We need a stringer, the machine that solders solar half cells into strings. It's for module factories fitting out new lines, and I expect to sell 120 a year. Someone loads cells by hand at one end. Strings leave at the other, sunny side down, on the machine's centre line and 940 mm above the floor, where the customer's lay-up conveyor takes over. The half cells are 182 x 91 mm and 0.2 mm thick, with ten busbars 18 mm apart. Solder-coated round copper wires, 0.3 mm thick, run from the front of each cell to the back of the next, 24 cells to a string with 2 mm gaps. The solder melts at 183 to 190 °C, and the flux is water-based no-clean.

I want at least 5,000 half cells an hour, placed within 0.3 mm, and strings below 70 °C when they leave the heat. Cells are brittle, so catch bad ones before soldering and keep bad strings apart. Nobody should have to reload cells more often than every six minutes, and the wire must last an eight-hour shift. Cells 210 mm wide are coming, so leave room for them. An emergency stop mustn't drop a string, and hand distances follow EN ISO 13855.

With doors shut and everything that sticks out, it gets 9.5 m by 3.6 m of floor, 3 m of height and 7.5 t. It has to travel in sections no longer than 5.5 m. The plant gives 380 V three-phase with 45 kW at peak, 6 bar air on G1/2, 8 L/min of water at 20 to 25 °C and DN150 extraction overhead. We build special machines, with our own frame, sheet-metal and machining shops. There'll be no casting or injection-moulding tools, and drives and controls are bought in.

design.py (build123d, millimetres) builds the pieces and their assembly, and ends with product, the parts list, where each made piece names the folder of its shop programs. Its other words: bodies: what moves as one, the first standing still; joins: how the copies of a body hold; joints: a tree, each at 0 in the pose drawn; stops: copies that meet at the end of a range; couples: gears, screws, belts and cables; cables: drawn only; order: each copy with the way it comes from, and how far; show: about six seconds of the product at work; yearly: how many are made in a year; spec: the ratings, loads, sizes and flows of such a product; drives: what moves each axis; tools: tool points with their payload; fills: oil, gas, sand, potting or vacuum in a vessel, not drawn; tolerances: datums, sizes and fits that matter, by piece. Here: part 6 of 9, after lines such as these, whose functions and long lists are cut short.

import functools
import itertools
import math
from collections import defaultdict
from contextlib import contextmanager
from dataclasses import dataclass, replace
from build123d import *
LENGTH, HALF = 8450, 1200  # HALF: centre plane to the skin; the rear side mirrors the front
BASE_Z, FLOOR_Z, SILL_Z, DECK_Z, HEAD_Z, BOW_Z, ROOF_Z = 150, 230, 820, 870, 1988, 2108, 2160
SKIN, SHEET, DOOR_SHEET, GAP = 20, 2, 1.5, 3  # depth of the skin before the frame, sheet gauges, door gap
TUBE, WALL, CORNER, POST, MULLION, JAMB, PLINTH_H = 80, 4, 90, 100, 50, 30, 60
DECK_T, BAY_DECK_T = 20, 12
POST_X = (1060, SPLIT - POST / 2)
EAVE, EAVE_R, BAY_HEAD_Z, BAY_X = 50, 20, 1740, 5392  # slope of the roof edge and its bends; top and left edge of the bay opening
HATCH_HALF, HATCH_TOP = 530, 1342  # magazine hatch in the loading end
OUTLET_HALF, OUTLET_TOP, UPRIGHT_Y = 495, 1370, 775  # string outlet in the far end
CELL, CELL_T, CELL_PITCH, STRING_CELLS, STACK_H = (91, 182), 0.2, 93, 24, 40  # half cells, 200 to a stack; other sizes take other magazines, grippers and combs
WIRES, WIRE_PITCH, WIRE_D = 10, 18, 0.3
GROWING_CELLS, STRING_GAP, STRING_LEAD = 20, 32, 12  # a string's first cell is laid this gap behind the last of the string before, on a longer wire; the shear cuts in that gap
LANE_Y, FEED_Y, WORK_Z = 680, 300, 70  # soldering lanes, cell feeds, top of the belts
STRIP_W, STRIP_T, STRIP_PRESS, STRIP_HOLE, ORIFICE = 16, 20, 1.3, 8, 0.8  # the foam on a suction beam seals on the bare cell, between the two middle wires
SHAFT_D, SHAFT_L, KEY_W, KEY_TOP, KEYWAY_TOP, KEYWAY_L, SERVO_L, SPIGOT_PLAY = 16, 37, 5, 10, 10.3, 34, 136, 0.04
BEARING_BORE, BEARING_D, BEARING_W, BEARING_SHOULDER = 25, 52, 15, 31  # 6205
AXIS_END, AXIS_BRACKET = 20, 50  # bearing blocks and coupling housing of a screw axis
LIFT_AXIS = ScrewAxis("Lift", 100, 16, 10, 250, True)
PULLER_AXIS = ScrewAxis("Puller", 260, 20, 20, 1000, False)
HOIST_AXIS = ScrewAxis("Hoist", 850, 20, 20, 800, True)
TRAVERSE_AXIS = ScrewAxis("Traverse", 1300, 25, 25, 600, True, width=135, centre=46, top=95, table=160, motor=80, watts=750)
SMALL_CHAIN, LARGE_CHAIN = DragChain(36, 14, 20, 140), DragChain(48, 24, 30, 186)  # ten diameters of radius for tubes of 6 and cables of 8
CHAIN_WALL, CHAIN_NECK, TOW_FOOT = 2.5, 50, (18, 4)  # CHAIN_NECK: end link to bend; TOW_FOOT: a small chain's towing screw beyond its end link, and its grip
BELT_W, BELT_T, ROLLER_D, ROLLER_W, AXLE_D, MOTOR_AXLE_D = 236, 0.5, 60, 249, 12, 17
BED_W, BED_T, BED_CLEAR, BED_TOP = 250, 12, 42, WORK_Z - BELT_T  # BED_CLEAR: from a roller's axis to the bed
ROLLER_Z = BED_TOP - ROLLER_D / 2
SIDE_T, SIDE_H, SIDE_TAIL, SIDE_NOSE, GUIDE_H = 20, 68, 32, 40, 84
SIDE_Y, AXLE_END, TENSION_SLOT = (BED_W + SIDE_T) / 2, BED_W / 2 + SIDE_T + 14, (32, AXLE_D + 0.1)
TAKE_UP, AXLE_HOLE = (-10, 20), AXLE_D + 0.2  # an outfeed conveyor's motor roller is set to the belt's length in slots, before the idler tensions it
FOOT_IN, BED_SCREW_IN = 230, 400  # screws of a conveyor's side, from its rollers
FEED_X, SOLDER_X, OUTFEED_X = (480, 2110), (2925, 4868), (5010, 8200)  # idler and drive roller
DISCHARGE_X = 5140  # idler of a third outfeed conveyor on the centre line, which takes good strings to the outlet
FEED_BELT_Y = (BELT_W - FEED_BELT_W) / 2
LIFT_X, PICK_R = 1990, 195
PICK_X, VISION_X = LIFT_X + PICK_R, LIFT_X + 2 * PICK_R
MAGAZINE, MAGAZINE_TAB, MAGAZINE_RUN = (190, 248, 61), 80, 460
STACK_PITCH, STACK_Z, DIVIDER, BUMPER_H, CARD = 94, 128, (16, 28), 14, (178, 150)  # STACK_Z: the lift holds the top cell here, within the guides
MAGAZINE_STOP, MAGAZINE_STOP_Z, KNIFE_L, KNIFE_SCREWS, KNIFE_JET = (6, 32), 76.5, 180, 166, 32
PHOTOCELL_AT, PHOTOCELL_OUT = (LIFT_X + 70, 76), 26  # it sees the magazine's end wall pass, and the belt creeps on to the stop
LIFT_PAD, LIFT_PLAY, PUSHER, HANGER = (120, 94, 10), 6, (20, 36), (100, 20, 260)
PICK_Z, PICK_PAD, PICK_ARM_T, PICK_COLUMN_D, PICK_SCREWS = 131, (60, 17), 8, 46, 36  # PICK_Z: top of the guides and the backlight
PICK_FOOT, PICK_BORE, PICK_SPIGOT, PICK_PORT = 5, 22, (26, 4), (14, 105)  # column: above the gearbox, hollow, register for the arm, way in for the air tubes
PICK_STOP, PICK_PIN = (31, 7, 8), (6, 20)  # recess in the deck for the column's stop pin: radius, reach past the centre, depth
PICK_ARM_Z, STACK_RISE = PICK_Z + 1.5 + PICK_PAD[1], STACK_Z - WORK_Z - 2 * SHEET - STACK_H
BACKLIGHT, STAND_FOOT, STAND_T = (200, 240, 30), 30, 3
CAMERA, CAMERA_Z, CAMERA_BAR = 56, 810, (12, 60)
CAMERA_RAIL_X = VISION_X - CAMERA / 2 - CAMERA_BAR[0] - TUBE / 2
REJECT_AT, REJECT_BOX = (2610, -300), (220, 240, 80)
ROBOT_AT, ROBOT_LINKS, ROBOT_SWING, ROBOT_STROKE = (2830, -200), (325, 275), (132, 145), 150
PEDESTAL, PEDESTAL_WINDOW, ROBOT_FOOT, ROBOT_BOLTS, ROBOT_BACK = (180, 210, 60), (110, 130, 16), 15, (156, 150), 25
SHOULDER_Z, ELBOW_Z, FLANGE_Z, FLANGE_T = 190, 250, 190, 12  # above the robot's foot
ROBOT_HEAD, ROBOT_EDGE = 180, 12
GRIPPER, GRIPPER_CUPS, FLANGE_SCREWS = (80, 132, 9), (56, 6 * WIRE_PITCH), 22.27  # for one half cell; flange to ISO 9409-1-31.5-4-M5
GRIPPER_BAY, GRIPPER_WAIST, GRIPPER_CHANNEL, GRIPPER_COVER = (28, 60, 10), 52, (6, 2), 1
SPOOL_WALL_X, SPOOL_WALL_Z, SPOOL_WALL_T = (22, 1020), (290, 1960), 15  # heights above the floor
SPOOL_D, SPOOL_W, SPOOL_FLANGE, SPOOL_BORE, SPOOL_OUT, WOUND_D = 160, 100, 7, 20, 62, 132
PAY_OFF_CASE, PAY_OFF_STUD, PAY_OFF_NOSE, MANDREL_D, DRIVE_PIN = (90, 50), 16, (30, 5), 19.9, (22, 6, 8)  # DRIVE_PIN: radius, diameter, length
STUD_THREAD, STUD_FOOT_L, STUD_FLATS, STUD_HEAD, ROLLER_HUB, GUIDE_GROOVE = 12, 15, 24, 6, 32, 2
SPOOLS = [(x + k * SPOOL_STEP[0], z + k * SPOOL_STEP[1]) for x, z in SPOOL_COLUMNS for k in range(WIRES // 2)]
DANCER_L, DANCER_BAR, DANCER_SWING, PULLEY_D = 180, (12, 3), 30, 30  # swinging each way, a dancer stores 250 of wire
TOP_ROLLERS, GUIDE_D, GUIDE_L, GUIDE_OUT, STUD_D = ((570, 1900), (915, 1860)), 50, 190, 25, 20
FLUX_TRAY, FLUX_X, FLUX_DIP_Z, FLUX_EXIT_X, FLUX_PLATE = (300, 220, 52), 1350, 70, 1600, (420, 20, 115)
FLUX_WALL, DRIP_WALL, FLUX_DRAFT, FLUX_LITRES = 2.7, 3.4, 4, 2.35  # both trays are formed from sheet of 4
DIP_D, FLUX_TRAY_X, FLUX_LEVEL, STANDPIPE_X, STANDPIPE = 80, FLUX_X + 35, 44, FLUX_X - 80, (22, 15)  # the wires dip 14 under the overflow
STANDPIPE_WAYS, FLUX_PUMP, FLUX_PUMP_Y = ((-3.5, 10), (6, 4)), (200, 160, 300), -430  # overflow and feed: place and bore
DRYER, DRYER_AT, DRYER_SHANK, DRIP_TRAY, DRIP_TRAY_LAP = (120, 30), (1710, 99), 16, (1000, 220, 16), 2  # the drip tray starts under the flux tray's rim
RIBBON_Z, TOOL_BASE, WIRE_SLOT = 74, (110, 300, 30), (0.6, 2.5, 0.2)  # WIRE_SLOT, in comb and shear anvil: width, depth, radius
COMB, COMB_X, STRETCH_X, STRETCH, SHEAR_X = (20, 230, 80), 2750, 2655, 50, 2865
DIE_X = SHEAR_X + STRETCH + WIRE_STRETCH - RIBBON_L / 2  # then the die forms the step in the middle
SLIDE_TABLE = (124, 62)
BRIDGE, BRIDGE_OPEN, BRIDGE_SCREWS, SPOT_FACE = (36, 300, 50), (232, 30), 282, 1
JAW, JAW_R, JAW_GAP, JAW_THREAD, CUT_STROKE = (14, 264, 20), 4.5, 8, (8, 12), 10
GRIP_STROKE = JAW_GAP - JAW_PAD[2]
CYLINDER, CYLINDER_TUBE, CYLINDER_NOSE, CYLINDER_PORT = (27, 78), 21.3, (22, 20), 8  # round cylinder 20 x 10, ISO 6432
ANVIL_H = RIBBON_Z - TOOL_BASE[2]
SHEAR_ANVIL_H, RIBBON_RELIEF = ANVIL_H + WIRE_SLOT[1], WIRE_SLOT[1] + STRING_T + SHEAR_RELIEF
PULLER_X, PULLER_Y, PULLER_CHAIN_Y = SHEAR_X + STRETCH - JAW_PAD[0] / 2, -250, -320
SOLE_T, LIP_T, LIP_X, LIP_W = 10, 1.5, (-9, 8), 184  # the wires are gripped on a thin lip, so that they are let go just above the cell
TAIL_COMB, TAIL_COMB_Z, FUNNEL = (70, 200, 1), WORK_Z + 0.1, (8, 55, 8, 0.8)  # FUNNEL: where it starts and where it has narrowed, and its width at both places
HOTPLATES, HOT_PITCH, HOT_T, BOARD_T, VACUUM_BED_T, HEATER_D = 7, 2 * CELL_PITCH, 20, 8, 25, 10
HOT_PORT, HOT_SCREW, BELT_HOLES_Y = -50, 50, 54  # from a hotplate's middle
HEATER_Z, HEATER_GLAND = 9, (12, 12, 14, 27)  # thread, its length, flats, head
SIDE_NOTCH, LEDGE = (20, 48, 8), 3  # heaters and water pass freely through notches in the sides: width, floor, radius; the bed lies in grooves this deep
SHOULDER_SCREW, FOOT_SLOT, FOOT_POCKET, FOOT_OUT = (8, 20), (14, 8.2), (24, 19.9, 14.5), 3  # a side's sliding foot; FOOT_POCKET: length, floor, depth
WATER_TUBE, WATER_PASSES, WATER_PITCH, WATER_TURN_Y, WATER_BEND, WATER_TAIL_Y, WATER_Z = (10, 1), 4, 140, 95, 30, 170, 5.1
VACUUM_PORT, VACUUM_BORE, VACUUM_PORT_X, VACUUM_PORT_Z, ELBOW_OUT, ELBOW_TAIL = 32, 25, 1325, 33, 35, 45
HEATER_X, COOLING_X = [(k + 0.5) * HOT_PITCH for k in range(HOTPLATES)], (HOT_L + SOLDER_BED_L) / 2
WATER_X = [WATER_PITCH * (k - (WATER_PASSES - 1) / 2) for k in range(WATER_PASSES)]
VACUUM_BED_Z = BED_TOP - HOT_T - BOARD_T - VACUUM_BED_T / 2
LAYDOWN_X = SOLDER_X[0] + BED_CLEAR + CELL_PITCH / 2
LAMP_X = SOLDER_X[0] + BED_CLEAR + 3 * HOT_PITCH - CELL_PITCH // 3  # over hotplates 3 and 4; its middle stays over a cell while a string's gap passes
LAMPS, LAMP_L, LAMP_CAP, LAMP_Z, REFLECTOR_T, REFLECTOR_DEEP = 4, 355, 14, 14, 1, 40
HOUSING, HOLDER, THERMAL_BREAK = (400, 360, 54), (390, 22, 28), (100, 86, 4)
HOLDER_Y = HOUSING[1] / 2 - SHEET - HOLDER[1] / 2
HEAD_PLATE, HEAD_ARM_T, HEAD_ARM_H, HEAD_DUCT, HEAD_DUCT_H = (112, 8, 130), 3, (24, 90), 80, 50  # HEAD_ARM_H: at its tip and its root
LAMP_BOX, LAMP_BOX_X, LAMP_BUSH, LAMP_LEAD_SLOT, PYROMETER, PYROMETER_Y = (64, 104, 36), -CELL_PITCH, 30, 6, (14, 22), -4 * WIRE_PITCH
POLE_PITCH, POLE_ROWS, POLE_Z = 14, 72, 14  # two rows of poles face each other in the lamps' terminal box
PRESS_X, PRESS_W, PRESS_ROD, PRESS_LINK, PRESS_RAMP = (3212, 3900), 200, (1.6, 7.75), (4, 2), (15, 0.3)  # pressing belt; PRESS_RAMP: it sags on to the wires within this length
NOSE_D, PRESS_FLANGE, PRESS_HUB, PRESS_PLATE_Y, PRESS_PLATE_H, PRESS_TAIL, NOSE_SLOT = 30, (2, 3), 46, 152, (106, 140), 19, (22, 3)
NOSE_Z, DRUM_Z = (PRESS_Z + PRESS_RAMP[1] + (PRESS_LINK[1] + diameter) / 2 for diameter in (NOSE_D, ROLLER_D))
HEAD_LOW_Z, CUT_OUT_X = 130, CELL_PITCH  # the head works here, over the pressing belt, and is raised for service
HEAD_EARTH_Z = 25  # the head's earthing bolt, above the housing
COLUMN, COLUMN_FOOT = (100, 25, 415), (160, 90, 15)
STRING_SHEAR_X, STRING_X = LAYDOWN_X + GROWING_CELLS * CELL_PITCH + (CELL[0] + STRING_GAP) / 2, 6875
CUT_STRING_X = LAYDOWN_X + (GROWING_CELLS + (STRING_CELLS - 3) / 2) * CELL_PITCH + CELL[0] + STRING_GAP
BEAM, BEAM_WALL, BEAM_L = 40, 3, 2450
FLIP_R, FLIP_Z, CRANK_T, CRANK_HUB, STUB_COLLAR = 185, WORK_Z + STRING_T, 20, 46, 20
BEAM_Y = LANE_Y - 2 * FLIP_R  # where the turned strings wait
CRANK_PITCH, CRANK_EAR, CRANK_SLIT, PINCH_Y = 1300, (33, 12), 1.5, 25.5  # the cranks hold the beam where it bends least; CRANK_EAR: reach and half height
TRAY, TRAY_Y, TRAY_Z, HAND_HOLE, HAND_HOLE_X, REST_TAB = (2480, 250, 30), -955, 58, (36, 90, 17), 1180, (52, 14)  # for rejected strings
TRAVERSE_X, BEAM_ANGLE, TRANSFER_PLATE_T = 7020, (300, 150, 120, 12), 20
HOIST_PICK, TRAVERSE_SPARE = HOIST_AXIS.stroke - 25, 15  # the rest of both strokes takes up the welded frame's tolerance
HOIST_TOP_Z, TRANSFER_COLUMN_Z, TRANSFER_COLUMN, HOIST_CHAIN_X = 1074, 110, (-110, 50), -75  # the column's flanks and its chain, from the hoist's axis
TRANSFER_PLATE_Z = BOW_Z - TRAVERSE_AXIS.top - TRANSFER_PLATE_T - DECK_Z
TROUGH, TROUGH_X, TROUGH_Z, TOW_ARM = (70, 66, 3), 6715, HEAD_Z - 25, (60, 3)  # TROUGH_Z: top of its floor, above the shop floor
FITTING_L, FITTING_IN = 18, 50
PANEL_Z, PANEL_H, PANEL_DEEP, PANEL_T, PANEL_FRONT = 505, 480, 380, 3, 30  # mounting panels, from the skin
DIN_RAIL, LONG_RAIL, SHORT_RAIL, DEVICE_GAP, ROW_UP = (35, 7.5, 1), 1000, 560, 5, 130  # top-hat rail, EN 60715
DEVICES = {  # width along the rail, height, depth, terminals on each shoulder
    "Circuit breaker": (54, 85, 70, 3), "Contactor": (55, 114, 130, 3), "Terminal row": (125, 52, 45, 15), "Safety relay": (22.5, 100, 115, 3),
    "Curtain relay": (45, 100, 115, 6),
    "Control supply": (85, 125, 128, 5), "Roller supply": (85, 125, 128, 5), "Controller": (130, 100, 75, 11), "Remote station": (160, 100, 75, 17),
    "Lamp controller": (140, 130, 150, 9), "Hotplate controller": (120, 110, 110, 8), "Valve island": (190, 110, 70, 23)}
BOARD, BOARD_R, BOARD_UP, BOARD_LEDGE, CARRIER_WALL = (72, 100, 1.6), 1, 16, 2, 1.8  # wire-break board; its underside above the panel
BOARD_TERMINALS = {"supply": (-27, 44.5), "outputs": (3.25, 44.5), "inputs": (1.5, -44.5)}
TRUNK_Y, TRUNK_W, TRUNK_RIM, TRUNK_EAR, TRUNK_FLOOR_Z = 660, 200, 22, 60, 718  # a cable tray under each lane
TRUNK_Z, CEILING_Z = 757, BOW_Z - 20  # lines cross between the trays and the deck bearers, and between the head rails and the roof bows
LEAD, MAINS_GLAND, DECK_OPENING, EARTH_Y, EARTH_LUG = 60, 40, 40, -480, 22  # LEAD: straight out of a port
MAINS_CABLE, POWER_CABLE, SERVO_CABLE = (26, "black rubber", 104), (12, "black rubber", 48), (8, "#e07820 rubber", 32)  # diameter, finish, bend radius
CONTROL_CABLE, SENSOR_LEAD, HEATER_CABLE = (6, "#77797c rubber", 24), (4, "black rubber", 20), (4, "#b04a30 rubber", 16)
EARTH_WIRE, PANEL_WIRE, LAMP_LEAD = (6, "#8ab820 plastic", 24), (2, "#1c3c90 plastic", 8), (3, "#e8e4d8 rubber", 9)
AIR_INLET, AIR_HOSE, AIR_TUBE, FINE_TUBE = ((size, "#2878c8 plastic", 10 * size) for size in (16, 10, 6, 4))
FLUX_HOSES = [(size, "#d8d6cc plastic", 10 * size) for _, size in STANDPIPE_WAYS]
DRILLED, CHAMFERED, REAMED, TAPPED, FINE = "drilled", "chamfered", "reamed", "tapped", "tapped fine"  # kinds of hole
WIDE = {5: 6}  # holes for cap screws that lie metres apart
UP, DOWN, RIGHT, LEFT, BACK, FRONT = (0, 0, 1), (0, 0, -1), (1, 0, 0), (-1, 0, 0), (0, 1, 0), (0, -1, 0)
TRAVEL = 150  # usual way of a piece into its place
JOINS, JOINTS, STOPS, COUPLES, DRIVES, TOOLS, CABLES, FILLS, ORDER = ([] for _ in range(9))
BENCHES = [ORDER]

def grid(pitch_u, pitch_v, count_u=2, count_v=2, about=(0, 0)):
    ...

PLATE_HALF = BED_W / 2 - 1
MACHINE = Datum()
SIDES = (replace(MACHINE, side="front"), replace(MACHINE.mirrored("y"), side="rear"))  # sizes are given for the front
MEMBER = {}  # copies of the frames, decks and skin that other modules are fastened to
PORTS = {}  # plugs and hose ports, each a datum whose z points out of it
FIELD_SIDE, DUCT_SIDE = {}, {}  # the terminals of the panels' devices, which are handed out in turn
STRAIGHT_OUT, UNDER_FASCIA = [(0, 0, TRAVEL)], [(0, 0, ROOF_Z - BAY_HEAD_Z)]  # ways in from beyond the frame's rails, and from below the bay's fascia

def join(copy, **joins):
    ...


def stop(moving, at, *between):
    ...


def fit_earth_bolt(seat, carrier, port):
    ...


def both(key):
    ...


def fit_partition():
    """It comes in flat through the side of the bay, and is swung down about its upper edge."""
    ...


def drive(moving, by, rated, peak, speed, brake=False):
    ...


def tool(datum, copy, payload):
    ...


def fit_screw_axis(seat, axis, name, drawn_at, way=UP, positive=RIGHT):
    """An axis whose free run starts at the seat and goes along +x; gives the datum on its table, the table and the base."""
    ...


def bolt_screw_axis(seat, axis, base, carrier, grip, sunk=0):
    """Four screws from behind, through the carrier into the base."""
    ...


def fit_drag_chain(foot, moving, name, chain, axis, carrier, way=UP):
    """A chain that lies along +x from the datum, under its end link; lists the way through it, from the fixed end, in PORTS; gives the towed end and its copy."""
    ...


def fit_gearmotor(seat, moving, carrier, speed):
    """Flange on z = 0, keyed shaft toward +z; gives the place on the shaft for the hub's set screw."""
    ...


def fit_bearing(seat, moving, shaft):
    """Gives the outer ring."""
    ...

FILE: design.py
def fit_vacuum_port(seat, beam, port):
    seat.hole(beam, 5, 0, -2 * BEAM_WALL, TAPPED)
    seat.put("Tube fitting", travel=10)
    PORTS[port] = seat.at(z=6)


# ---- Layout: conveyors; the datum lies on the deck under the idler's axis ----
def flanks(tail):
    """The outer faces of a conveyor's two sides: x along the belt, y up, z outward."""
    return [datum.at(y=-SIDE_Y - SIDE_T / 2).facing(FRONT) for datum in (tail, tail.mirrored("y"))]


def close_conveyor(tail, ends, name, bed, bed_z, driven, roller, belts, carry_roller, ledge=0):
    """Adds idler, sides and belts to a bed and its drive roller; gives the sides. bed_z: height of the screws of a bed that lies between them, or ledge deep in them."""
    span, axis = ends[1] - ends[0], tail.at(z=ROLLER_Z)
    idler = axis.joint("hinge", f"{name.lower()} idler", BACK)
    axle, shell = axis.place("Idler axle"), idler.place("Idler shell")
    tail.step([axle, shell], LEFT)

    def add_side(hand):
        flank, side = flanks(tail)[hand > 0], (tail.mirrored("y") if hand > 0 else tail).at(y=-SIDE_Y).put(f"{name} conveyor side", FRONT)
        if bed_z:
            flank.at(z=ledge - SIDE_T).screws(5, 30, grid(span - 2 * BED_SCREW_IN, 0, 2, 1, (span / 2, bed_z)), SIDE_T - ledge, [side], bed, holes=WIDE)
        flank.at(-AXLE_D / 2, ROLLER_Z, -SIDE_T / 2).facing(LEFT).screws(6, 40, [(0, 0)], SIDE_TAIL - AXLE_D / 2, [side], axle, "ISO4017", locked=True)  # tensioning screw
        carry_roller(flank.at(span, ROLLER_Z, -SIDE_T), side, hand > 0)
        return side

    sides = [add_side(hand) for hand in (1, -1)]
    loops = [axis.at(y=y).place(f"{name} belt") for y in belts]
    BENCHES[-1].append({"put": loops, "in_place": "threaded"})
    COUPLES.append({"follows": idler.body, "drive": driven.body, "between": [shell, roller], "belt": loops[0]})
    return sides[::-1]


def bolt_conveyor(tail, ends, sides, height, decks, bed=None):
    """A bed that lies on the sides is held by the same screws."""
    length, grip = (70, 62) if bed else (30, 20)
    for hand, side in zip((-1, 1), sides):
        for x, deck in zip((FOOT_IN, ends[1] - ends[0] - FOOT_IN), decks):
            tail.screws(6, length, [(x, hand * SIDE_Y)], grip, [bed, side] if bed else [side], deck, sunk=height - grip)


def fit_roller_conveyor(tail, ends, name, belts, height, decks, speed, guarded=False):
    """A belt on a plain bed, driven by a motor roller; gives its sides. The bed lies between sides that rise to guides, or else on them."""
    span, guided = ends[1] - ends[0], height > BED_TOP
    head = tail.at(span, 0, ROLLER_Z)
    with tail.bench(f"{name.lower()} conveyor"):
        bed = tail.at(z=BED_TOP).put(f"{name} conveyor bed")
        driven = head.joint("hinge", f"{name.lower()} belt", BACK)
        kind = "Outlet roller" if guarded else "Motor roller"
        axle, shell = head.place(f"{kind} axle"), driven.place(f"{kind} shell")
        tail.step([axle, shell], RIGHT)

        def carry_roller(seat, side, inner):
            if guided:
                seat.hole(side, AXLE_HOLE, SIDE_T, 0)
            if guarded and not inner:
                head.put("Nip guard", DOWN)
            seat.at(z=SIDE_T).put("Axle nut", travel=SIDE_T)

        sides = close_conveyor(tail, ends, name, bed, guided and BED_TOP - BED_T / 2, driven, shell, belts, carry_roller)
    PORTS[driven.body] = head.at(y=AXLE_END).facing(BACK)
    bolt_conveyor(tail, ends, sides, height, decks, None if guided else bed)
    drive(driven, (axle, shell), 3, 6, speed)
    return sides


# ---- Layout: cell feed, vision and robots ----
def fit_stack_lift(feed):
    seat = feed.at(LIFT_X, -PUSHER[0] / 2 - LIFT_AXIS.top, -DECK_T)
    with feed.bench("stack lift", DOWN):
        hanger = seat.at(y=-HANGER[1] / 2).put("Lift hanger")
        start = seat.at(z=AXIS_END - HANGER[2]).facing(BACK, UP)
        top, table, base = fit_screw_axis(start, LIFT_AXIS, "stack lift", 0)
        bolt_screw_axis(start, LIFT_AXIS, base, hanger, HANGER[1])
        tip = feed.at(LIFT_X, 0, PICK_Z - LIFT_AXIS.stroke - LIFT_PAD[2]).on(top)
        pusher = tip.put("Lift pusher", BACK)
        top.screws(6, 30, grid(60, 0, 2, 1), PUSHER[0], [pusher], table)
    seat.screws(8, 25, grid(70, 0, 2, 1, (0, -HANGER[1] / 2)), 11, [MEMBER["deck"]], hanger, sunk=DECK_T - 11)
    plate = tip.put("Lift pad")
    tip.screws(6, 16, [(0, 0)], 3.5, [plate], pusher, sunk=LIFT_PAD[2] - 3.5)
    tool(tip.at(z=LIFT_PAD[2]), plate, 3)


def load_magazine(feed, guide):
    """The belts carry the magazine from the hatch to a stop pin over the lift, and back when it is empty; the stack rides up on the lift's pad."""
    seat = feed.at(LIFT_X + (MAGAZINE[0] + MAGAZINE_STOP[0]) / 2, 0, MAGAZINE_STOP_Z).facing(FRONT)
    seat.hole(guide, MAGAZINE_STOP[0] - 0.02, SIDE_Y + SIDE_T / 2, SIDE_Y - SIDE_T / 2, REAMED)
    pin = seat.at(z=SIDE_Y + SIDE_T / 2 - MAGAZINE_STOP[1]).put("Magazine stop", travel=MAGAZINE_STOP[1] + SIDE_T, press=guide)
    riding = feed.at(LIFT_X - MAGAZINE_RUN, 0, WORK_Z).joint("slide", "magazine", RIGHT, (FEED_X[0] - MAGAZINE[0] / 2 - LIFT_X + MAGAZINE_RUN, MAGAZINE_RUN), lifts_off=True, comes_out=True)
    magazine = riding.put("Cell magazine")
    stop(riding, MAGAZINE_RUN, magazine, pin)
    rising = riding.at(z=SHEET).joint("slide", "cell stack", UP, (0, MAGAZINE[2] - SHEET), comes_out=True)
    stop(rising, 0, rising.put("Cell stack"), magazine)


def fit_cell_feed(side):
    feed, deck = side.at(0, -FEED_Y, DECK_Z), MEMBER["deck"]
    fit_stack_lift(feed)
    sides = fit_roller_conveyor(feed.at(FEED_X[0]), FEED_X, "Feed", (FEED_BELT_Y, -FEED_BELT_Y), GUIDE_H, (MEMBER["feed deck"], deck), 380)
    knife = feed.mirrored("y").at(LIFT_X, -SIDE_Y, GUIDE_H)
    knife.screws(5, 30, grid(KNIFE_SCREWS, 0, 2, 1), 20, [knife.put("Air knife")], sides[1], sunk=PICK_Z - GUIDE_H - 20)
    PORTS[side.named("air knife")] = knife.at(0, -SIDE_T / 2, 20).facing(FRONT)
    eye = feed.at(PHOTOCELL_AT[0], SIDE_Y + SIDE_T / 2, PHOTOCELL_AT[1]).facing(BACK)
    eye.hole(sides[1], 8, 0, -SIDE_T, FINE)
    eye.put("Magazine photocell", travel=2 * SIDE_T)
    PORTS[side.named("photocell")] = eye.at(z=PHOTOCELL_OUT)
    load_magazine(feed, sides[0])
    seat = feed.at(PICK_X, 0, -DECK_T)
    arm = seat.joint("hinge", "pick arm", UP, (0, 180))
    shaft = fit_gearmotor(seat, arm, deck, 600)
    with feed.bench("pick column"):
        column = arm.put("Pick column")
        flank = arm.at(-PICK_COLUMN_D / 2, 0, DECK_T - PICK_STOP[2] / 2).facing(LEFT)
        flank.hole(column, PICK_PIN[0] - 0.02, 0, (SHAFT_D - PICK_COLUMN_D) / 2 - 2, REAMED)
        flank.at(z=PICK_PIN[0] - PICK_PIN[1]).put("Pick stop pin", travel=PICK_PIN[1], press=column)
    shaft.set_screw(12, column)
    hub = arm.at(z=DECK_T + PICK_ARM_Z)
    with feed.bench("pick arm"):
        blade = hub.put("Pick arm")
        pads = [hub.at(end * PICK_R + x) for end in (-1, 1) for x, _ in grid(STACK_PITCH, 0, 2, 1)]
        for spot in pads:
            spot.hole(blade, 8, PICK_ARM_T, 0, TAPPED)
        hub.step([spot.place("Bernoulli pad") for spot in pads], DOWN)
    hub.screws(5, 16, grid(0, PICK_SCREWS, 1, 2), PICK_ARM_T, [blade], column)
    mouth = arm.at(0, -PICK_COLUMN_D / 2, PICK_PORT[1]).facing(FRONT)
    mouth.hole(column, PICK_PORT[0], 0, -PICK_COLUMN_D / 2)
    PORTS[side.named("pick hub")] = mouth, hub, [spot.at(z=PICK_ARM_T) for spot in pads]
    tool(hub.at(-PICK_R), blade, 0.02)


def fit_vision(side):
    table, deck = side.at(VISION_X, -FEED_Y, DECK_Z), MEMBER["deck"]
    with table.bench("vision table"):
        stand, seat = table.put("Backlight stand"), table.at(z=PICK_Z - BACKLIGHT[2])
        seat.facing(DOWN).screws(5, 10, grid(100, 0, 2, 1), STAND_T, [stand], seat.put("Backlight"), "ISO7380")
    table.screws(5, 10, grid(0, BACKLIGHT[1] + STAND_FOOT, 1, 2), STAND_T, [stand], deck, "ISO7380")
    PORTS[side.named("backlight")] = seat.at(-POST + 10, BACKLIGHT[1] / 2, BACKLIGHT[2] / 2).facing(BACK)
    back = table.at(-CAMERA / 2, 0, CAMERA_Z)
    with table.bench("camera", [(POST, 0, 0), (0, 0, -2 * TRAVEL), (0, -HALF, 0)]):
        bar = back.at(-CAMERA_BAR[0] / 2).put("Camera bar")
        back.facing(LEFT).screws(5, 20, grid(30, 0, 2, 1), CAMERA_BAR[0], [bar], table.at(z=CAMERA_Z).put("Camera", RIGHT))
    side.at(CAMERA_RAIL_X + TUBE / 2, -FEED_Y, HEAD_Z + TUBE / 2).facing(RIGHT).screws(6, 20, grid(0, 40, 1, 2), CAMERA_BAR[0], [bar], MEMBER["camera rail"])
    side.at(*REJECT_AT, DECK_Z).facing(DOWN).put("Reject box", DOWN, rests=deck)


def robot_angles(x, y):
    """Heading of the front robot's inner arm, and its elbow angle, with the quill over x, y."""
    inner, outer = ROBOT_LINKS
    u, v = x - ROBOT_AT[0], y - ROBOT_AT[1]
    elbow = -math.acos((u * u + v * v - inner**2 - outer**2) / (2 * inner * outer))
    return math.degrees(math.atan2(v, u) - math.atan2(outer * math.sin(elbow), inner + outer * math.cos(elbow))), math.degrees(elbow)


def fit_robot(side):
    heading, bend = robot_angles(LAYDOWN_X, -LANE_Y)
    foot = side.at(*ROBOT_AT, DECK_Z + PEDESTAL[2])
    under = foot.at(0, ROBOT_BACK, -PEDESTAL[2])
    pedestal = under.put("Robot pedestal")
    inner = foot.at(z=SHOULDER_Z).swung(heading).joint("hinge", "robot shoulder", UP, [round(way * ROBOT_SWING[0] - 90 - heading) for way in (-1, 1)])
    outer = inner.at(ROBOT_LINKS[0], 0, ELBOW_Z - SHOULDER_Z).swung(bend).joint("hinge", "robot elbow", UP, [round(way * ROBOT_SWING[1] - bend) for way in (-1, 1)])
    quill = outer.at(ROBOT_LINKS[1]).swung(-heading - bend).joint("slide", "robot quill", UP, (-ROBOT_STROKE, 0)).at(z=FLANGE_Z + FLANGE_T - ELBOW_Z)
    wrist = quill.joint("hinge", "robot wrist", UP, (-360, 360)).at(z=-FLANGE_T)
    parts = [foot.swung(-90).place("Robot base"), inner.place("Robot inner arm"), outer.place("Robot outer arm"), quill.place("Robot quill"), wrist.place("Robot flange")]
    foot.step(parts)
    for spot in grid(*ROBOT_BOLTS):
        under.screws(8, 90, [spot], PEDESTAL[2] + ROBOT_FOOT, [parts[0], pedestal], MEMBER["deck"])
    PORTS[side.named("robot")] = foot.at(65, ROBOT_BACK, 60).facing(RIGHT)
    for k, (moving, rated, peak, speed) in enumerate(((inner, 50, 120, 400), (outer, 25, 60, 600), (quill, 150, 400, 1100), (wrist, 2, 6, 2000))):
        drive(moving, parts[k:k + 2], rated, peak, speed, moving is quill)
    with wrist.bench("cell gripper", DOWN, 40):
        plate = wrist.at(z=-GRIPPER_COVER).put("Cell gripper plate")
        cover = wrist.put("Gripper cover", glue=plate)
    wrist.facing(DOWN).screws(5, 16, [(u, v * side.hand) for u, v in grid(FLANGE_SCREWS, FLANGE_SCREWS)[::3]], GRIPPER[2] + GRIPPER_COVER, [plate, cover], parts[-1])
    for u, v in grid(FLANGE_SCREWS, FLANGE_SCREWS)[1:3]:  # the light gripper leaves two of the flange's threads free
        wrist.facing(DOWN).at(u, v * side.hand).hole(parts[-1], 5, 0, -9, TAPPED)
    face = wrist.at(z=-GRIPPER[2] - GRIPPER_COVER).facing(DOWN)
    face.step([face.at(*spot).place("Suction cup") for spot in grid(*GRIPPER_CUPS)], UP, 10)
    user_port = outer.at(80, 0, ROBOT_HEAD)  # the robot's own line comes here from its base
    line(FINE_TUBE, [user_port, user_port.at(z=ROBOT_HEAD), outer.at(ROBOT_LINKS[1], 0, 2 * ROBOT_HEAD), wrist.at(z=FLANGE_T).on(quill)])
    for spot in grid(*GRIPPER_CUPS):
        face.at(*spot).hole(plate, 5, 0, -GRIPPER[2], TAPPED)
    tool(face, plate, 0.02)


# ---- Layout: ribbon feed ----
def fit_guide_roller(seat, name, carrier, thickness, roller="Guide roller"):
    """A grooved roller on a stud that stands along +z."""
    seat.hole(carrier, STUD_THREAD, 0, -thickness, TAPPED, listed=True)
    seat.at(z=GUIDE_OUT).joint("hinge", name, UP).put(roller, BACK, DIP_D if roller == "Dip roller" else GUIDE_D)
    seat.put("Roller stud", travel=GUIDE_OUT + GUIDE_L + 2 * SPOOL_WALL_T)


def fit_spool_wall(side):
    face = side.at(y=-HATCH_HALF - TUBE - SPOOL_WALL_T).facing(FRONT)
    wall = face.at(z=-SPOOL_WALL_T / 2).put("Spool wall", LEFT, POST_X[0] + TRAVEL)
    for post, x in (("hatch post", TUBE / 2), ("wall post", POST_X[0] - TUBE)):
        spots = grid(0, SPOOL_WALL_Z[1] - SPOOL_WALL_Z[0] - TUBE, 1, 2, (x, sum(SPOOL_WALL_Z) / 2))
        face.at(z=-SPOOL_WALL_T).screws(6, 25, spots, SPOOL_WALL_T, [wall], MEMBER[side.side, post])
    MEMBER[side.side, "spool wall"] = face, wall


def fit_spools(side):
    face, wall = MEMBER[side.side, "spool wall"]
    for k, spot in enumerate(SPOOLS, 1):
        seat = face.at(*spot)
        seat.hole(wall, PAY_OFF_STUD, 0, -SPOOL_WALL_T, TAPPED)
        dancer = seat.at(z=PAY_OFF_CASE[1] + DANCER_BAR[1]).joint("hinge", f"dancer {k}", UP, (-DANCER_SWING, DANCER_SWING), holds_by="load")
        turning = seat.at(z=PAY_OFF_CASE[1] / 2).joint("hinge", f"spool {k}", UP)
        case, arm, mandrel = seat.place("Pay-off case"), seat.on(dancer).place("Dancer arm"), seat.on(turning).place("Pay-off mandrel")
        seat.step([case, arm, mandrel])
        seat.at(z=SPOOL_OUT).on(turning).put("Ribbon spool", snap=mandrel)
        for end in (-DANCER_SWING, DANCER_SWING):
            stop(dancer, end, arm, case)
        drive(turning, (case, mandrel), 0.8, 1.6, 360)
        PORTS[dancer.body] = seat.at(z=-SPOOL_WALL_T).facing(DOWN)
    for k, spot in enumerate(TOP_ROLLERS, 1):
        fit_guide_roller(face.at(*spot), f"top roller {k}", wall, SPOOL_WALL_T)


def fit_flux_bath(lane):
    """A pump under the deck feeds the tray, and what runs over the standpipe goes back to its tank."""
    lane.at(FLUX_TRAY_X + (FLUX_TRAY[0] + DRIP_TRAY[0]) / 2 - DRIP_TRAY_LAP).put("Drip tray", rests=MEMBER["deck"])
    tray, drain = lane.at(FLUX_TRAY_X).put("Flux tray"), lane.at(STANDPIPE_X)
    FILLS.append({"in": tray, "of": "water", "litres": FLUX_LITRES})
    drain.hole(tray, STANDPIPE[0] + 0.5, FLUX_WALL, 0)
    drain.hole(MEMBER["deck"], STANDPIPE[0], 0, -DECK_T, TAPPED)
    drain.put("Flux standpipe")
    tank = drain.at(0, LANE_Y + FLUX_PUMP_Y, FLOOR_Z + SHEET - DECK_Z)
    tank.put("Flux pump unit", FRONT, HALF, rests=MEMBER["floor"])
    for (x, _), hose in zip(STANDPIPE_WAYS, FLUX_HOSES):
        top, foot = drain.at(x, 0, -STANDPIPE[1]), tank.at(x, 0, FLUX_PUMP[2])
        line(hose, [top, level(top, TRUNK_Z + 10), level(foot, TRUNK_FLOOR_Z + 16), foot])
    PORTS[lane.named("flux pump")] = tank.at(0, 35, FLUX_PUMP[2])
    foot = lane.at((FLUX_X + DRYER_AT[0]) / 2, GUIDE_OUT + GUIDE_L / 2 + FLUX_PLATE[1] / 2)
    plate = foot.put("Flux roller plate")
    foot.facing(DOWN).screws(6, 30, grid(FLUX_PLATE[0] / 2, 0, 2, 1), DECK_T, [MEMBER["deck"]], plate, way=STRAIGHT_OUT)
    face = lane.at(y=GUIDE_OUT + GUIDE_L / 2).facing(FRONT)
    fit_guide_roller(face.at(FLUX_X, FLUX_DIP_Z), "dip roller", plate, FLUX_PLATE[1], "Dip roller")
    fit_guide_roller(face.at(FLUX_EXIT_X, RIBBON_Z - GUIDE_D / 2), "exit roller", plate, FLUX_PLATE[1])
    seat = face.at(*DRYER_AT)
    seat.hole(plate, DRYER_SHANK, 0, -FLUX_PLATE[1], TAPPED)
    seat.put("Wire dryer")
    PORTS[lane.named("dryer air")], PORTS[lane.named("dryer")] = seat.at(z=-FLUX_PLATE[1]).facing(DOWN), seat.at(DRYER[0] / 2 - POWER_CABLE[0], 0, GUIDE_OUT).facing(DOWN)


def fit_tool_head(top, name, jaw_name, stroke, anvil, anvil_height=0, base=None, ports_turned=0, pad_z=None):
    """Bridge, jaw and air cylinder on an anvil's top face; the screws end in the anvil, or pass through it into a base. pad_z: the face of the jaw that has a pad."""
    moving = top.at(z=BRIDGE[2]).joint("slide", name, DOWN, (0, stroke))
    seat, face = top.at(z=BRIDGE[2]).swung(ports_turned), top.at(z=JAW_GAP).on(moving)
    with top.bench(name):
        bridge = top.put("Shear bridge" if jaw_name == "Shear blade" else "Tool bridge")
        bar = face.put(jaw_name, DOWN)
        if pad_z is not None:
            face.at(z=pad_z).put("Jaw pad", DOWN, glue=bar)
        cylinder = [seat.place("Tool cylinder body"), moving.place("Tool cylinder rod")]
        seat.step(cylinder)
    grip, spots = BRIDGE[2] - SPOT_FACE + anvil_height, grid(0, BRIDGE_SCREWS, 1, 2, (-10, 0))
    top.at(z=-anvil_height).screws(6, 10 * math.ceil(grip / 10 + 0.9) if base else 55, spots, grip, [bridge, anvil] if base else [bridge], base or anvil, sunk=SPOT_FACE)
    PORTS[moving.body] = [seat.at(-CYLINDER[0] / 2, 0, z).facing(LEFT) for z in (CYLINDER_PORT, CYLINDER[1] - CYLINDER_PORT)]
    PORTS[moving.body].append(seat.at(-CYLINDER_TUBE / 2, 0, CYLINDER[1] / 2).facing(LEFT))  # reed switches
    drive(moving, cylinder, 188, 188, 200)


def fit_ribbon_tooling(lane):
    deck, comb = MEMBER["deck"], lane.at(COMB_X)
    comb.screws(6, 30, grid(0, COMB[1] - 26, 1, 2), 20, [comb.put("Guide comb")], deck, sunk=COMB[2] - 20)
    slide = lane.at(STRETCH_X - SLIDE_TABLE[0] / 2 + BRIDGE[0] / 2)
    moving = slide.at(z=20).joint("slide", "stretch slide", RIGHT, (0, STRETCH))
    unit = [slide.place("Stretch slide body"), slide.on(moving).place("Stretch slide table")]
    slide.step(unit)
    slide.screws(5, 16, grid(0, SLIDE_TABLE[1] + 18, 1, 2), 8, unit[:1], deck)
    drive(moving, unit, 240, 240, 300)
    PORTS[moving.body] = [slide.at(x, SLIDE_TABLE[1] / 2, 12).facing(BACK) for x in (-54, -38, 50)]
    seat = lane.at(STRETCH_X, 0, TOOL_BASE[2]).on(moving)
    anvil = seat.put("Clamp anvil")
    seat.screws(6, 50, grid(25, 2 * WIRE_PITCH)[::3], ANVIL_H, [anvil], unit[1])  # their heads stand between the wires
    fit_tool_head(seat.at(z=ANVIL_H), "stretch clamp", "Clamp jaw", GRIP_STROKE, anvil, pad_z=0)
    middle = lane.at(SHEAR_X + (BRIDGE[0] - TOOL_BASE[0]) / 2)
    with lane.bench("tooling base"):
        base, end = middle.put("Tooling base"), middle.at(TOOL_BASE[0] / 2)
        tails = end.put("Tail comb", RIGHT)  # its edge stands on the deck, which keeps it level
        end.at(z=TOOL_BASE[2] / 2).facing(RIGHT).screws(6, 10, [(0, 0)], TAIL_COMB[2], [tails], base, "ISO7380")
    middle.screws(8, 25, grid(0, JAW[1], 1, 2, (-BRIDGE[0], 0)), 12, [base], deck, sunk=TOOL_BASE[2] - 12)
    die, shear = lane.at(DIE_X, 0, TOOL_BASE[2]).swung(180), lane.at(SHEAR_X, 0, TOOL_BASE[2])  # the die lowers the trailing half, which goes under the next cell
    fit_tool_head(die.at(z=ANVIL_H), "step die", "Step die jaw", JAW_GAP, die.put("Step die anvil"), ANVIL_H, base, 90)
    fit_tool_head(shear.at(z=SHEAR_ANVIL_H), "ribbon shear", "Shear blade", CUT_STROKE, shear.put("Shear anvil"), SHEAR_ANVIL_H, base, -90)
    seat = lane.at(PULLER_X - PULLER_AXIS.table / 2, PULLER_Y)
    top, table, axis = fit_screw_axis(seat, PULLER_AXIS, "ribbon puller", 0)
    bolt_screw_axis(seat, PULLER_AXIS, axis, deck, DECK_T)
    sole = top.at(y=-PULLER_Y).put("Gripper sole")
    top.screws(6, 20, grid(60, 60), SOLE_T, [sole], table)
    jaws = lane.at(PULLER_X, 0, PULLER_AXIS.top + SOLE_T).on(top)
    _, chain = fit_drag_chain(lane.at(PULLER_X - TOW_FOOT[0], PULLER_CHAIN_Y), top, "Puller", SMALL_CHAIN, PULLER_AXIS, deck, FRONT)
    jaws.screws(4, 10, [(0, PULLER_CHAIN_Y)], TOW_FOOT[1], [chain], sole)
    fit_tool_head(jaws, "ribbon gripper", "Gripper jaw", GRIP_STROKE, sole, ports_turned=180, pad_z=LIP_T - SOLE_T)
    tool(jaws, sole, 0.01)

# ---- Layout: soldering ----
def fit_soldering_table(lane):
    tail, span = lane.at(SOLDER_X[0]), SOLDER_X[1] - SOLDER_X[0]
    start = tail.at(BED_CLEAR, 0, BED_TOP - HOT_T - BOARD_T)
    with lane.bench("soldering table"):
        bed = start.put("Vacuum bed")
        board = start.put("Insulating board")
        zones, plates = [start.at(x, 0, BOARD_T) for x in HEATER_X], []
        for zone in zones:
            plates.append(zone.put("Hotplate"))
            zone.facing(DOWN).screws(6, 30, [(HOT_SCREW, 0)], 20, [bed, board], plates[-1], sunk=BOARD_T + VACUUM_BED_T - 20)
        cold = start.at(COOLING_X, 0, BOARD_T)
        with lane.bench("cooling plate"):
            plate = cold.put("Cooling plate")
            cold.put("Cooling tube", DOWN, glue=plate)
        cold.facing(DOWN).screws(6, 30, [(0, 0)], 20, [bed, board], plate, sunk=BOARD_T + VACUUM_BED_T - 20)  # one screw a plate lets it grow between the sides
        driven = tail.at(span, 0, ROLLER_Z).joint("hinge", "soldering belt", BACK)
        roller = driven.facing(FRONT, LEFT).put("Drive roller", LEFT)
        for flank in flanks(tail):
            fit_bearing(flank.at(span, ROLLER_Z, -SIDE_T), driven, roller)

        def carry_roller(seat, side, inner):
            if inner:
                fit_gearmotor(tail.at(span, SIDE_Y + SIDE_T / 2, ROLLER_Z).facing(FRONT, LEFT), driven, side, 900).at(y=-GAP).set_screw(20, roller)  # clear of the belt's edge

        sides = close_conveyor(tail, SOLDER_X, "Soldering", bed, VACUUM_BED_Z, driven, roller, [0], carry_roller, LEDGE)
        suction = flanks(tail)[0].at(BED_CLEAR + VACUUM_PORT_X, VACUUM_PORT_Z)
        suction.hole(sides[0], VACUUM_PORT, 0, -SIDE_T, TAPPED)
        suction.put("Hose elbow", travel=SIDE_T)
    PORTS[lane.named("vacuum bed")] = suction.at(0, -ELBOW_TAIL, ELBOW_OUT).facing(FRONT)
    PORTS[lane.named("water")] = [cold.at(x, -WATER_TAIL_Y, WATER_Z).facing(FRONT) for x in (WATER_X[0], WATER_X[-1])]
    for k, (zone, plate) in enumerate(zip(zones, plates)):
        gland = zone.at(0, -PLATE_HALF, HEATER_Z).facing(FRONT)
        gland.hole(plate, HEATER_GLAND[0], 0, -HEATER_GLAND[1] - 4, FINE)
        gland.put("Cartridge heater", travel=BED_W + 2 * SIDE_T)
        PORTS[lane.named(f"heater {k + 1}")] = gland.at(z=HEATER_GLAND[3])
    for hand, side in zip((-1, 1), sides):
        tail.screws(6, 30, [(span - FOOT_IN, hand * (SIDE_Y + LEDGE / 2))], 20, [side], MEMBER["deck"], sunk=SIDE_H - 20)
        sliding = tail.at(FOOT_IN, hand * (SIDE_Y + FOOT_OUT))
        sliding.hole(MEMBER["deck"], 6, 0, -14, TAPPED)
        sliding.put("Shoulder screw")
    ahead = {"after": {"front cut string": CELL_PITCH}} if lane.side == "front" else {}
    riding = lane.at(LAYDOWN_X + (GROWING_CELLS - 1) / 2 * CELL_PITCH, 0, WORK_Z).joint("slide", "growing string", RIGHT, (0, CELL_PITCH), loose=True, **ahead)
    riding.put("Growing string")


def fit_pressing_belt(lane):
    """Both rollers are overhung from one plate, so that the belt comes off toward the doors."""
    tail, span = lane.at(PRESS_X[0]), PRESS_X[1] - PRESS_X[0]
    foot = tail.at(y=PRESS_PLATE_Y + SIDE_T / 2)
    with lane.bench("pressing belt"):
        plate = foot.put("Pressing belt plate")
        driven = foot.at(span, SIDE_T, DRUM_Z).joint("hinge", "pressing belt", FRONT)
        shaft = fit_gearmotor(foot.at(span, SIDE_T / 2, DRUM_Z).facing(FRONT, LEFT), driven, plate, 900)
        drum = tail.at(span, 0, DRUM_Z).on(driven).facing(FRONT, LEFT).put("Pressing drum")
        shaft.set_screw(12, drum)
        loop = tail.put("Pressing belt", FRONT, PRESS_W + TRAVEL)
        nose = tail.at(z=NOSE_Z).facing(FRONT)
        idler = nose.joint("hinge", "pressing idler", UP)
        shell = idler.place("Nose roller shell")
        nose.step([nose.place("Nose roller axle"), shell], UP, PRESS_W + TRAVEL)
        nose.at(z=-PRESS_PLATE_Y - SIDE_T).facing(DOWN).put("Axle nut", travel=SIDE_T)
    foot.facing(DOWN).screws(6, 30, grid(span - FOOT_IN, 0, 2, 1, (span / 2, 0)), DECK_T, [MEMBER["deck"]], plate, way=STRAIGHT_OUT)
    COUPLES.append({"follows": idler.body, "drive": driven.body, "between": [shell, drum], "belt": loop})


def wire_lamps(head, housing):
    """Both leads of each lamp rise through its holders, run in the valley between two of the reflector's troughs, and pass the terminal box's bush to a pole each."""
    box = head.at(LAMP_BOX_X, 0, HOUSING[2])
    box.put("Lamp terminal box", snap=housing)
    PORTS[head.named("lamps")] = box.at(z=LAMP_BOX[2])
    for half in (head, head.mirrored("y")):
        for k, _ in grid(1, 0, LAMPS, 1):
            aside, top = k * (LAMP_LEAD[0] + 1), HOUSING[2] + POLE_Z
            cap, gallery = half.at(k * CELL_PITCH, -HOLDER_Y), HOLDER[2] + 10 + aside
            valley, bush = half.at(LAMP_BOX_X - aside, -HOLDER_Y), half.at(LAMP_BOX_X - aside, -LAMP_BUSH / 5)
            pole = half.at(LAMP_BOX_X - k * POLE_PITCH, -POLE_ROWS / 2, top)
            line(LAMP_LEAD, [cap.at(z=LAMP_Z + LAMP_CAP / 2), cap.at(z=gallery), valley.at(z=gallery), bush.at(z=gallery), bush.at(z=top), pole.at(y=6), pole])


def fit_lamp_head(lane):
    table_y, head_z = HOUSING[1] / 2 + HEAD_PLATE[1] + THERMAL_BREAK[2], HEAD_LOW_Z + LIFT_AXIS.stroke
    under = lane.at(LAMP_X, table_y + LIFT_AXIS.top + COLUMN[1] / 2)
    seat = lane.at(LAMP_X, table_y + LIFT_AXIS.top, head_z + HOUSING[2] + HEAD_PLATE[2]).facing(FRONT, DOWN).mirrored("y")
    with lane.bench("lamp column"):
        foot = under.put("Head column foot")
        column = under.at(z=COLUMN_FOOT[2]).put("Head column", weld=foot)
        top, table, base = fit_screw_axis(seat, LIFT_AXIS, "lamp head", 0, positive=LEFT)
        bolt_screw_axis(seat, LIFT_AXIS, base, column, COLUMN[1])
    for spot in grid(COLUMN_FOOT[0] - 26, 0, 2, 1):
        under.screws(8, 25, [spot], COLUMN_FOOT[2], [foot], MEMBER["deck"])
    head = lane.at(LAMP_X, 0, head_z).on(top)
    roof = head.at(z=HOUSING[2])
    spacer = top.put("Thermal break")
    with lane.bench("lamp head", FRONT):
        housing = roof.put("Lamp housing")
        roof.put("Head duct", weld=housing)
        PORTS[lane.named("exhaust")] = roof.at(z=HEAD_DUCT_H)
        plate = roof.at(y=HOUSING[1] / 2).put("Head plate", BACK, weld=housing)
        arm = roof.put("Head arm", weld=[housing, plate])
        fit_earth_bolt(roof.at(0, HOUSING[1] / 2, HEAD_EARTH_Z).facing(FRONT), plate, lane.named("head earth"))
        sight = roof.at(y=PYROMETER_Y)  # between the middle lamps, on to the cell between two wires
        for sensor, name in ((sight, "Pyrometer"), (roof.at(y=-PYROMETER_Y), "Exhaust flow switch")):
            sensor.hole(housing, PYROMETER[0], 0, -SHEET)
            sensor.hole(arm, 12, HEAD_ARM_T, 0, FINE)
            sensor.at(z=HEAD_ARM_T).put(name)
            PORTS[lane.named(name.lower())] = sensor.at(z=HEAD_ARM_T + PYROMETER[1])
        roof.at(CUT_OUT_X).hole(housing, 4, 0, -SHEET, TAPPED)
        roof.at(CUT_OUT_X).put("Thermal cut-out")
        PORTS[lane.named("thermal cut-out")] = roof.at(CUT_OUT_X, 0, PYROMETER[1])
        ceiling = roof.at(z=-SHEET)
        reflector = ceiling.put("Reflector", DOWN)
        ceiling.facing(DOWN).screws(4, 6, grid((LAMPS - 1) * CELL_PITCH, 0, 2, 1), REFLECTOR_T, [reflector], housing, "ISO7380")
        wire_lamps(head, housing)
        sight.hole(reflector, 10, -REFLECTOR_DEEP, -HOUSING[2])
        with lane.bench("lamp cassette", DOWN):
            holders = [head.mirrored("y").at(y=-HOLDER_Y).put("Lamp holder")]
            head.step([head.at(x, 0, LAMP_Z).place("Infrared lamp") for x, _ in grid(CELL_PITCH, 0, LAMPS, 1)], FRONT, LAMP_L + 10)
            holders.append(head.at(y=-HOLDER_Y).put("Lamp holder", FRONT))
        for half, holder in zip((head.mirrored("y"), head), holders):
            half.at(0, SHEET - HOUSING[1] / 2, LAMP_Z).facing(FRONT).screws(4, 10, grid(2 * CELL_PITCH, 0, 2, 1), SHEET, [housing], holder, "ISO7380")
    top.screws(6, 20, grid(60, 60), HEAD_PLATE[1] + THERMAL_BREAK[2], [plate, spacer], table)
    tool(roof, housing, 0)


# ---- Layout: unloading ----
def cap_beam(face, beam):
    for way in (LEFT, RIGHT):
        face.at(way[0] * BEAM_L / 2, 0, -BEAM / 2).facing(way).put("Beam cap", weld=beam)


def fit_flip_beam(lane):
    deck, pivot = MEMBER["bay deck"], lane.at(STRING_X, FLIP_R, FLIP_Z)
    reach = (CRANK_PITCH + CRANK_T) / 2 + STUB_COLLAR + SIDE_T
    moving = pivot.at(SIDE_T / 2 - reach).joint("hinge", "flip beam", RIGHT, (0, 180 + round(math.degrees(STRIP_PRESS / FLIP_R), 1)))
    face = pivot.at(0, FLIP_R, -STRIP_T).on(moving)
    ends, stubs, blocks = (pivot, pivot.mirrored("x")), [], []
    with lane.bench("flip beam"):
        beam = face.put("Flip beam")
        cap_beam(face, beam)
        cranks = [end.at(-CRANK_PITCH / 2).on(moving).put("Flip crank", FRONT, weld=beam) for end in ends]
        for end, crank in zip(ends, cranks):
            seat = end.at(-reach).facing(RIGHT)
            stubs.append(seat.on(moving).put("Flip stub shaft", DOWN, clamp=crank))
            end.at(-CRANK_PITCH / 2).on(moving).screws(6, 25, [(0, -PINCH_Y)], CRANK_EAR[1], [crank], crank)
            with seat.bench(f"flip bearing {len(blocks) + 1}", DOWN):
                blocks.append(seat.put("Flip bearing block"))
                join(fit_bearing(seat.at(z=SIDE_T - BEARING_W), moving, stubs[-1]), press=blocks[-1])
        fit_gearmotor(pivot.at(-reach).facing(RIGHT), moving, blocks[0], 180).set_screw(8, stubs[0])
        face.put("Suction strip", glue=beam)
        fit_vacuum_port(face.at(CRANK_PITCH / 2 - 2 * FITTING_IN, -BEAM / 2, -BEAM / 2).facing(FRONT), beam, lane.named("flip vacuum"))
    PORTS[lane.named("flip axis")] = [pivot.at(reach + LEAD + SIDE_T), pivot.at(CRANK_PITCH / 2 - 2 * FITTING_IN).on(moving)]  # through the idle stub shaft
    for end, bearing_block in zip(ends, blocks):
        end.at(SIDE_T / 2 - reach, 0, -FLIP_Z).facing(DOWN).screws(8, 25, grid(0, 46, 1, 2), BAY_DECK_T, [deck], bearing_block, way=STRAIGHT_OUT)
    tool(face, beam, 0.3)
    MEMBER[lane.side, "strip face"] = face.at(z=STRIP_T)


def fit_string_camera(side):
    """It sees each pair of cells as the belt steps past the shear; a crack or a wire off its busbar sends the string to the reject tray."""
    back = side.at(BAY_X - TUBE, -LANE_Y, OUTLET_TOP + MULLION / 2)
    body = back.at(-CAMERA / 2).put("String camera", [(-JAMB, 0, 0), (0, 0, -TRAVEL), (2 * TRAVEL, 0, 0), (0, -HALF, 0)])
    back.facing(RIGHT).screws(5, 10, grid(30, 0, 2, 1), 3, [MEMBER["partition"]], body, "ISO7380", sunk=TUBE - 3)
    PORTS[side.named("string camera")] = back.at(-CAMERA / 2, 0, CAMERA / 2)


def fit_outfeed(lane):
    deck, shear = MEMBER["bay deck"], lane.at(STRING_SHEAR_X)
    fit_roller_conveyor(lane.at(OUTFEED_X[0]), OUTFEED_X, "Outfeed", [0], BED_TOP, [deck] * 2, 900)
    fit_tool_head(shear.at(z=BED_TOP), "string shear", "Shear blade", CUT_STROKE, shear.put("String shear anvil"), BED_TOP, deck, ports_turned=180)


def lay_strings():
    LANES[0].at(CUT_STRING_X, 0, WORK_Z).joint("slide", "cut string", RIGHT, (0, STRING_X - CUT_STRING_X), loose=True).put("Cell string", [(STRING_X - CUT_STRING_X, 0, 0), *STRAIGHT_OUT])
    MEMBER["rear", "strip face"].joint("slide", "turned string", BACK, (0, BEAM_Y), loose=True).put("Cell string")


def fit_transfer():
    deck = MACHINE.at(STRING_X, 0, DECK_Z)
    table_y = BEAM_Y - BEAM / 2 + BEAM_ANGLE[1]
    column_y = table_y + HOIST_AXIS.top
    rail = MACHINE.at(TRAVERSE_X, column_y + TRAVERSE_AXIS.table + TRAVERSE_SPARE, BOW_Z).facing(DOWN, FRONT)
    carriage, table, base = fit_screw_axis(rail, TRAVERSE_AXIS, "transfer traverse", TRAVERSE_SPARE, UNDER_FASCIA, LEFT)
    bolt_screw_axis(rail, TRAVERSE_AXIS, base, MEMBER["transfer bridge"], 6, sunk=ROOF_Z - SHEET - BOW_Z - 6)
    corner = deck.at(0, column_y, TRANSFER_PLATE_Z).on(carriage)
    seat = deck.at(0, column_y, HOIST_TOP_Z).on(carriage).facing(FRONT, DOWN).mirrored("y")
    with deck.bench("transfer column", [(0, -POST, 0), (0, 0, -48), (-350, 0, 0), (0, 0, POST), (-350, 0, 0), (0, 0, ROOF_Z - DECK_Z)]):
        plate = corner.put("Transfer plate")
        column = corner.at(sum(TRANSFER_COLUMN) / 2, TUBE / 2).put("Transfer column", DOWN, weld=plate)
        PORTS["transfer column"] = corner.at(HOIST_CHAIN_X + 10, TUBE - SIDE_T, TRANSFER_PLATE_T)
        PORTS["transfer column"].hole(plate, 2 * AIR_TUBE[0], 0, -TRANSFER_PLATE_T, CHAMFERED)
        arm = corner.at(TRANSFER_COLUMN[0], TUBE / 2, TRANSFER_PLATE_T).put("Towing arm", weld=plate)
        top, hoist_table, hoist = fit_screw_axis(seat, HOIST_AXIS, "transfer lift", 0, positive=LEFT)
        bolt_screw_axis(seat, HOIST_AXIS, hoist, column, 5, sunk=TUBE - 5)
        foot = top.at(z=-HOIST_AXIS.top).on(carriage)
        chain_y = HOIST_CHAIN_X * foot.way(BACK).X
        _, hoist_chain = fit_drag_chain(foot.at(-TOW_FOOT[0], chain_y), top, "Hoist", SMALL_CHAIN, HOIST_AXIS, column)
    carriage.screws(8, 35, grid(110, 90), TRANSFER_PLATE_T, [plate], table, way=UNDER_FASCIA)
    bed = MACHINE.at(TROUGH_X, 0, TROUGH_Z)
    with bed.bench("chain trough", [(0, 0, BAY_HEAD_Z - ROOF_Z), (0, -2 * HALF, 0)]):
        trough = bed.put("Chain trough", weld=both("bay top"))
        towed, chain = fit_drag_chain(bed.at(y=column_y + TUBE / 2).swung(-90), carriage, "Traverse", LARGE_CHAIN, TRAVERSE_AXIS, trough)
    towed.screws(4, 10, [(0, 0)], TOW_ARM[1], [arm], chain)
    face = deck.at(0, BEAM_Y, FLIP_Z + HOIST_PICK + STRIP_T).on(top).facing(DOWN)
    with deck.bench("transfer beam", [(0, 0, -TRAVEL), (0, -TRAVEL, 0)]):
        beam = face.put("Transfer beam")
        cap_beam(face, beam)
        angle = face.at(z=-BEAM).facing(DOWN).at(y=table_y - BEAM_Y).put("Beam angle", weld=beam)
        face.put("Suction strip", glue=beam)
        fit_vacuum_port(face.at(-BEAM_ANGLE[0] / 2 - FITTING_IN, 0, -BEAM).facing(DOWN), beam, "transfer vacuum")
    top.screws(6, 25, grid(44, 60, about=(-10, 0)), BEAM_ANGLE[3], [angle], hoist_table)
    top.at(z=BEAM_ANGLE[3]).screws(4, 12, [(0, chain_y)], TOW_FOOT[1], [hoist_chain], angle)
    tool(face, beam, 0.3)


def fit_discharge():
    """Beyond the partition the strings are turned over. Good ones leave on the middle belt, through the outlet; rejected ones are laid in a tray at the front."""
    deck, middle = MEMBER["bay deck"], MACHINE.at(STRING_X, TRAY_Y, DECK_Z + TRAY_Z)
    fit_roller_conveyor(replace(MACHINE, side="middle").at(DISCHARGE_X, 0, DECK_Z), OUTFEED_X, "Outfeed", [0], BED_TOP, [deck] * 2, 900, guarded=True)
    fit_partition()
    for lane in LANES:
        fit_flip_beam(lane)
    rest = middle.put("Tray rest", weld=deck)
    middle.facing(DOWN).put("String tray", DOWN, rests=rest)


# ---- Layout: electrics and air ----
def toward_duct(seat):
    return 1 if seat.origin[2] < PANEL_Z else -1


def list_terminals(name, duct, field_side, duct_side):
    FIELD_SIDE[name], DUCT_SIDE[name] = itertools.cycle(field_side), itertools.cycle([(datum, duct) for datum in duct_side])


def fit_rail(seat, panel, duct, rail_name, length, devices):
    """A rail with its devices, given as (piece, name of its terminals); gives the rail and the datum of the first free place on it."""
    rail = seat.put(rail_name)
    seat.screws(5, 6, grid(length - 24, 0, 2, 1), DIN_RAIL[2], [rail], panel, "ISO7380")
    free, inward = seat.at(24 - length / 2), toward_duct(seat)
    for name, port in devices:
        width, height, depth, poles = DEVICES[name]
        middle = free.at(width / 2)
        middle.put(name, snap=rail)
        rows = [[middle.at(x, hand * (height / 2 - 6), DIN_RAIL[1] + depth / 2).facing((0, hand, 0)) for x, _ in grid(width / (poles + 1), 0, poles, 1)] for hand in (-inward, inward)]
        list_terminals(port, duct, *rows)
        free = free.at(width + DEVICE_GAP)
    return rail, free


def fit_board(seat, rail, duct):
    seat = seat if seat.hand > 0 else seat.mirrored("x")  # both lanes take the same board
    face = seat.at(z=BOARD_UP)
    face.put("Wire-break board", snap=seat.put("Board carrier", snap=rail))
    for name, (x, y) in BOARD_TERMINALS.items():
        clamp = [face.at(x, y, BOARD[2] + CONTROL_CABLE[0] / 2).facing(BACK if y > 0 else FRONT)]
        list_terminals(seat.named(f"board {name}"), duct, clamp, clamp)
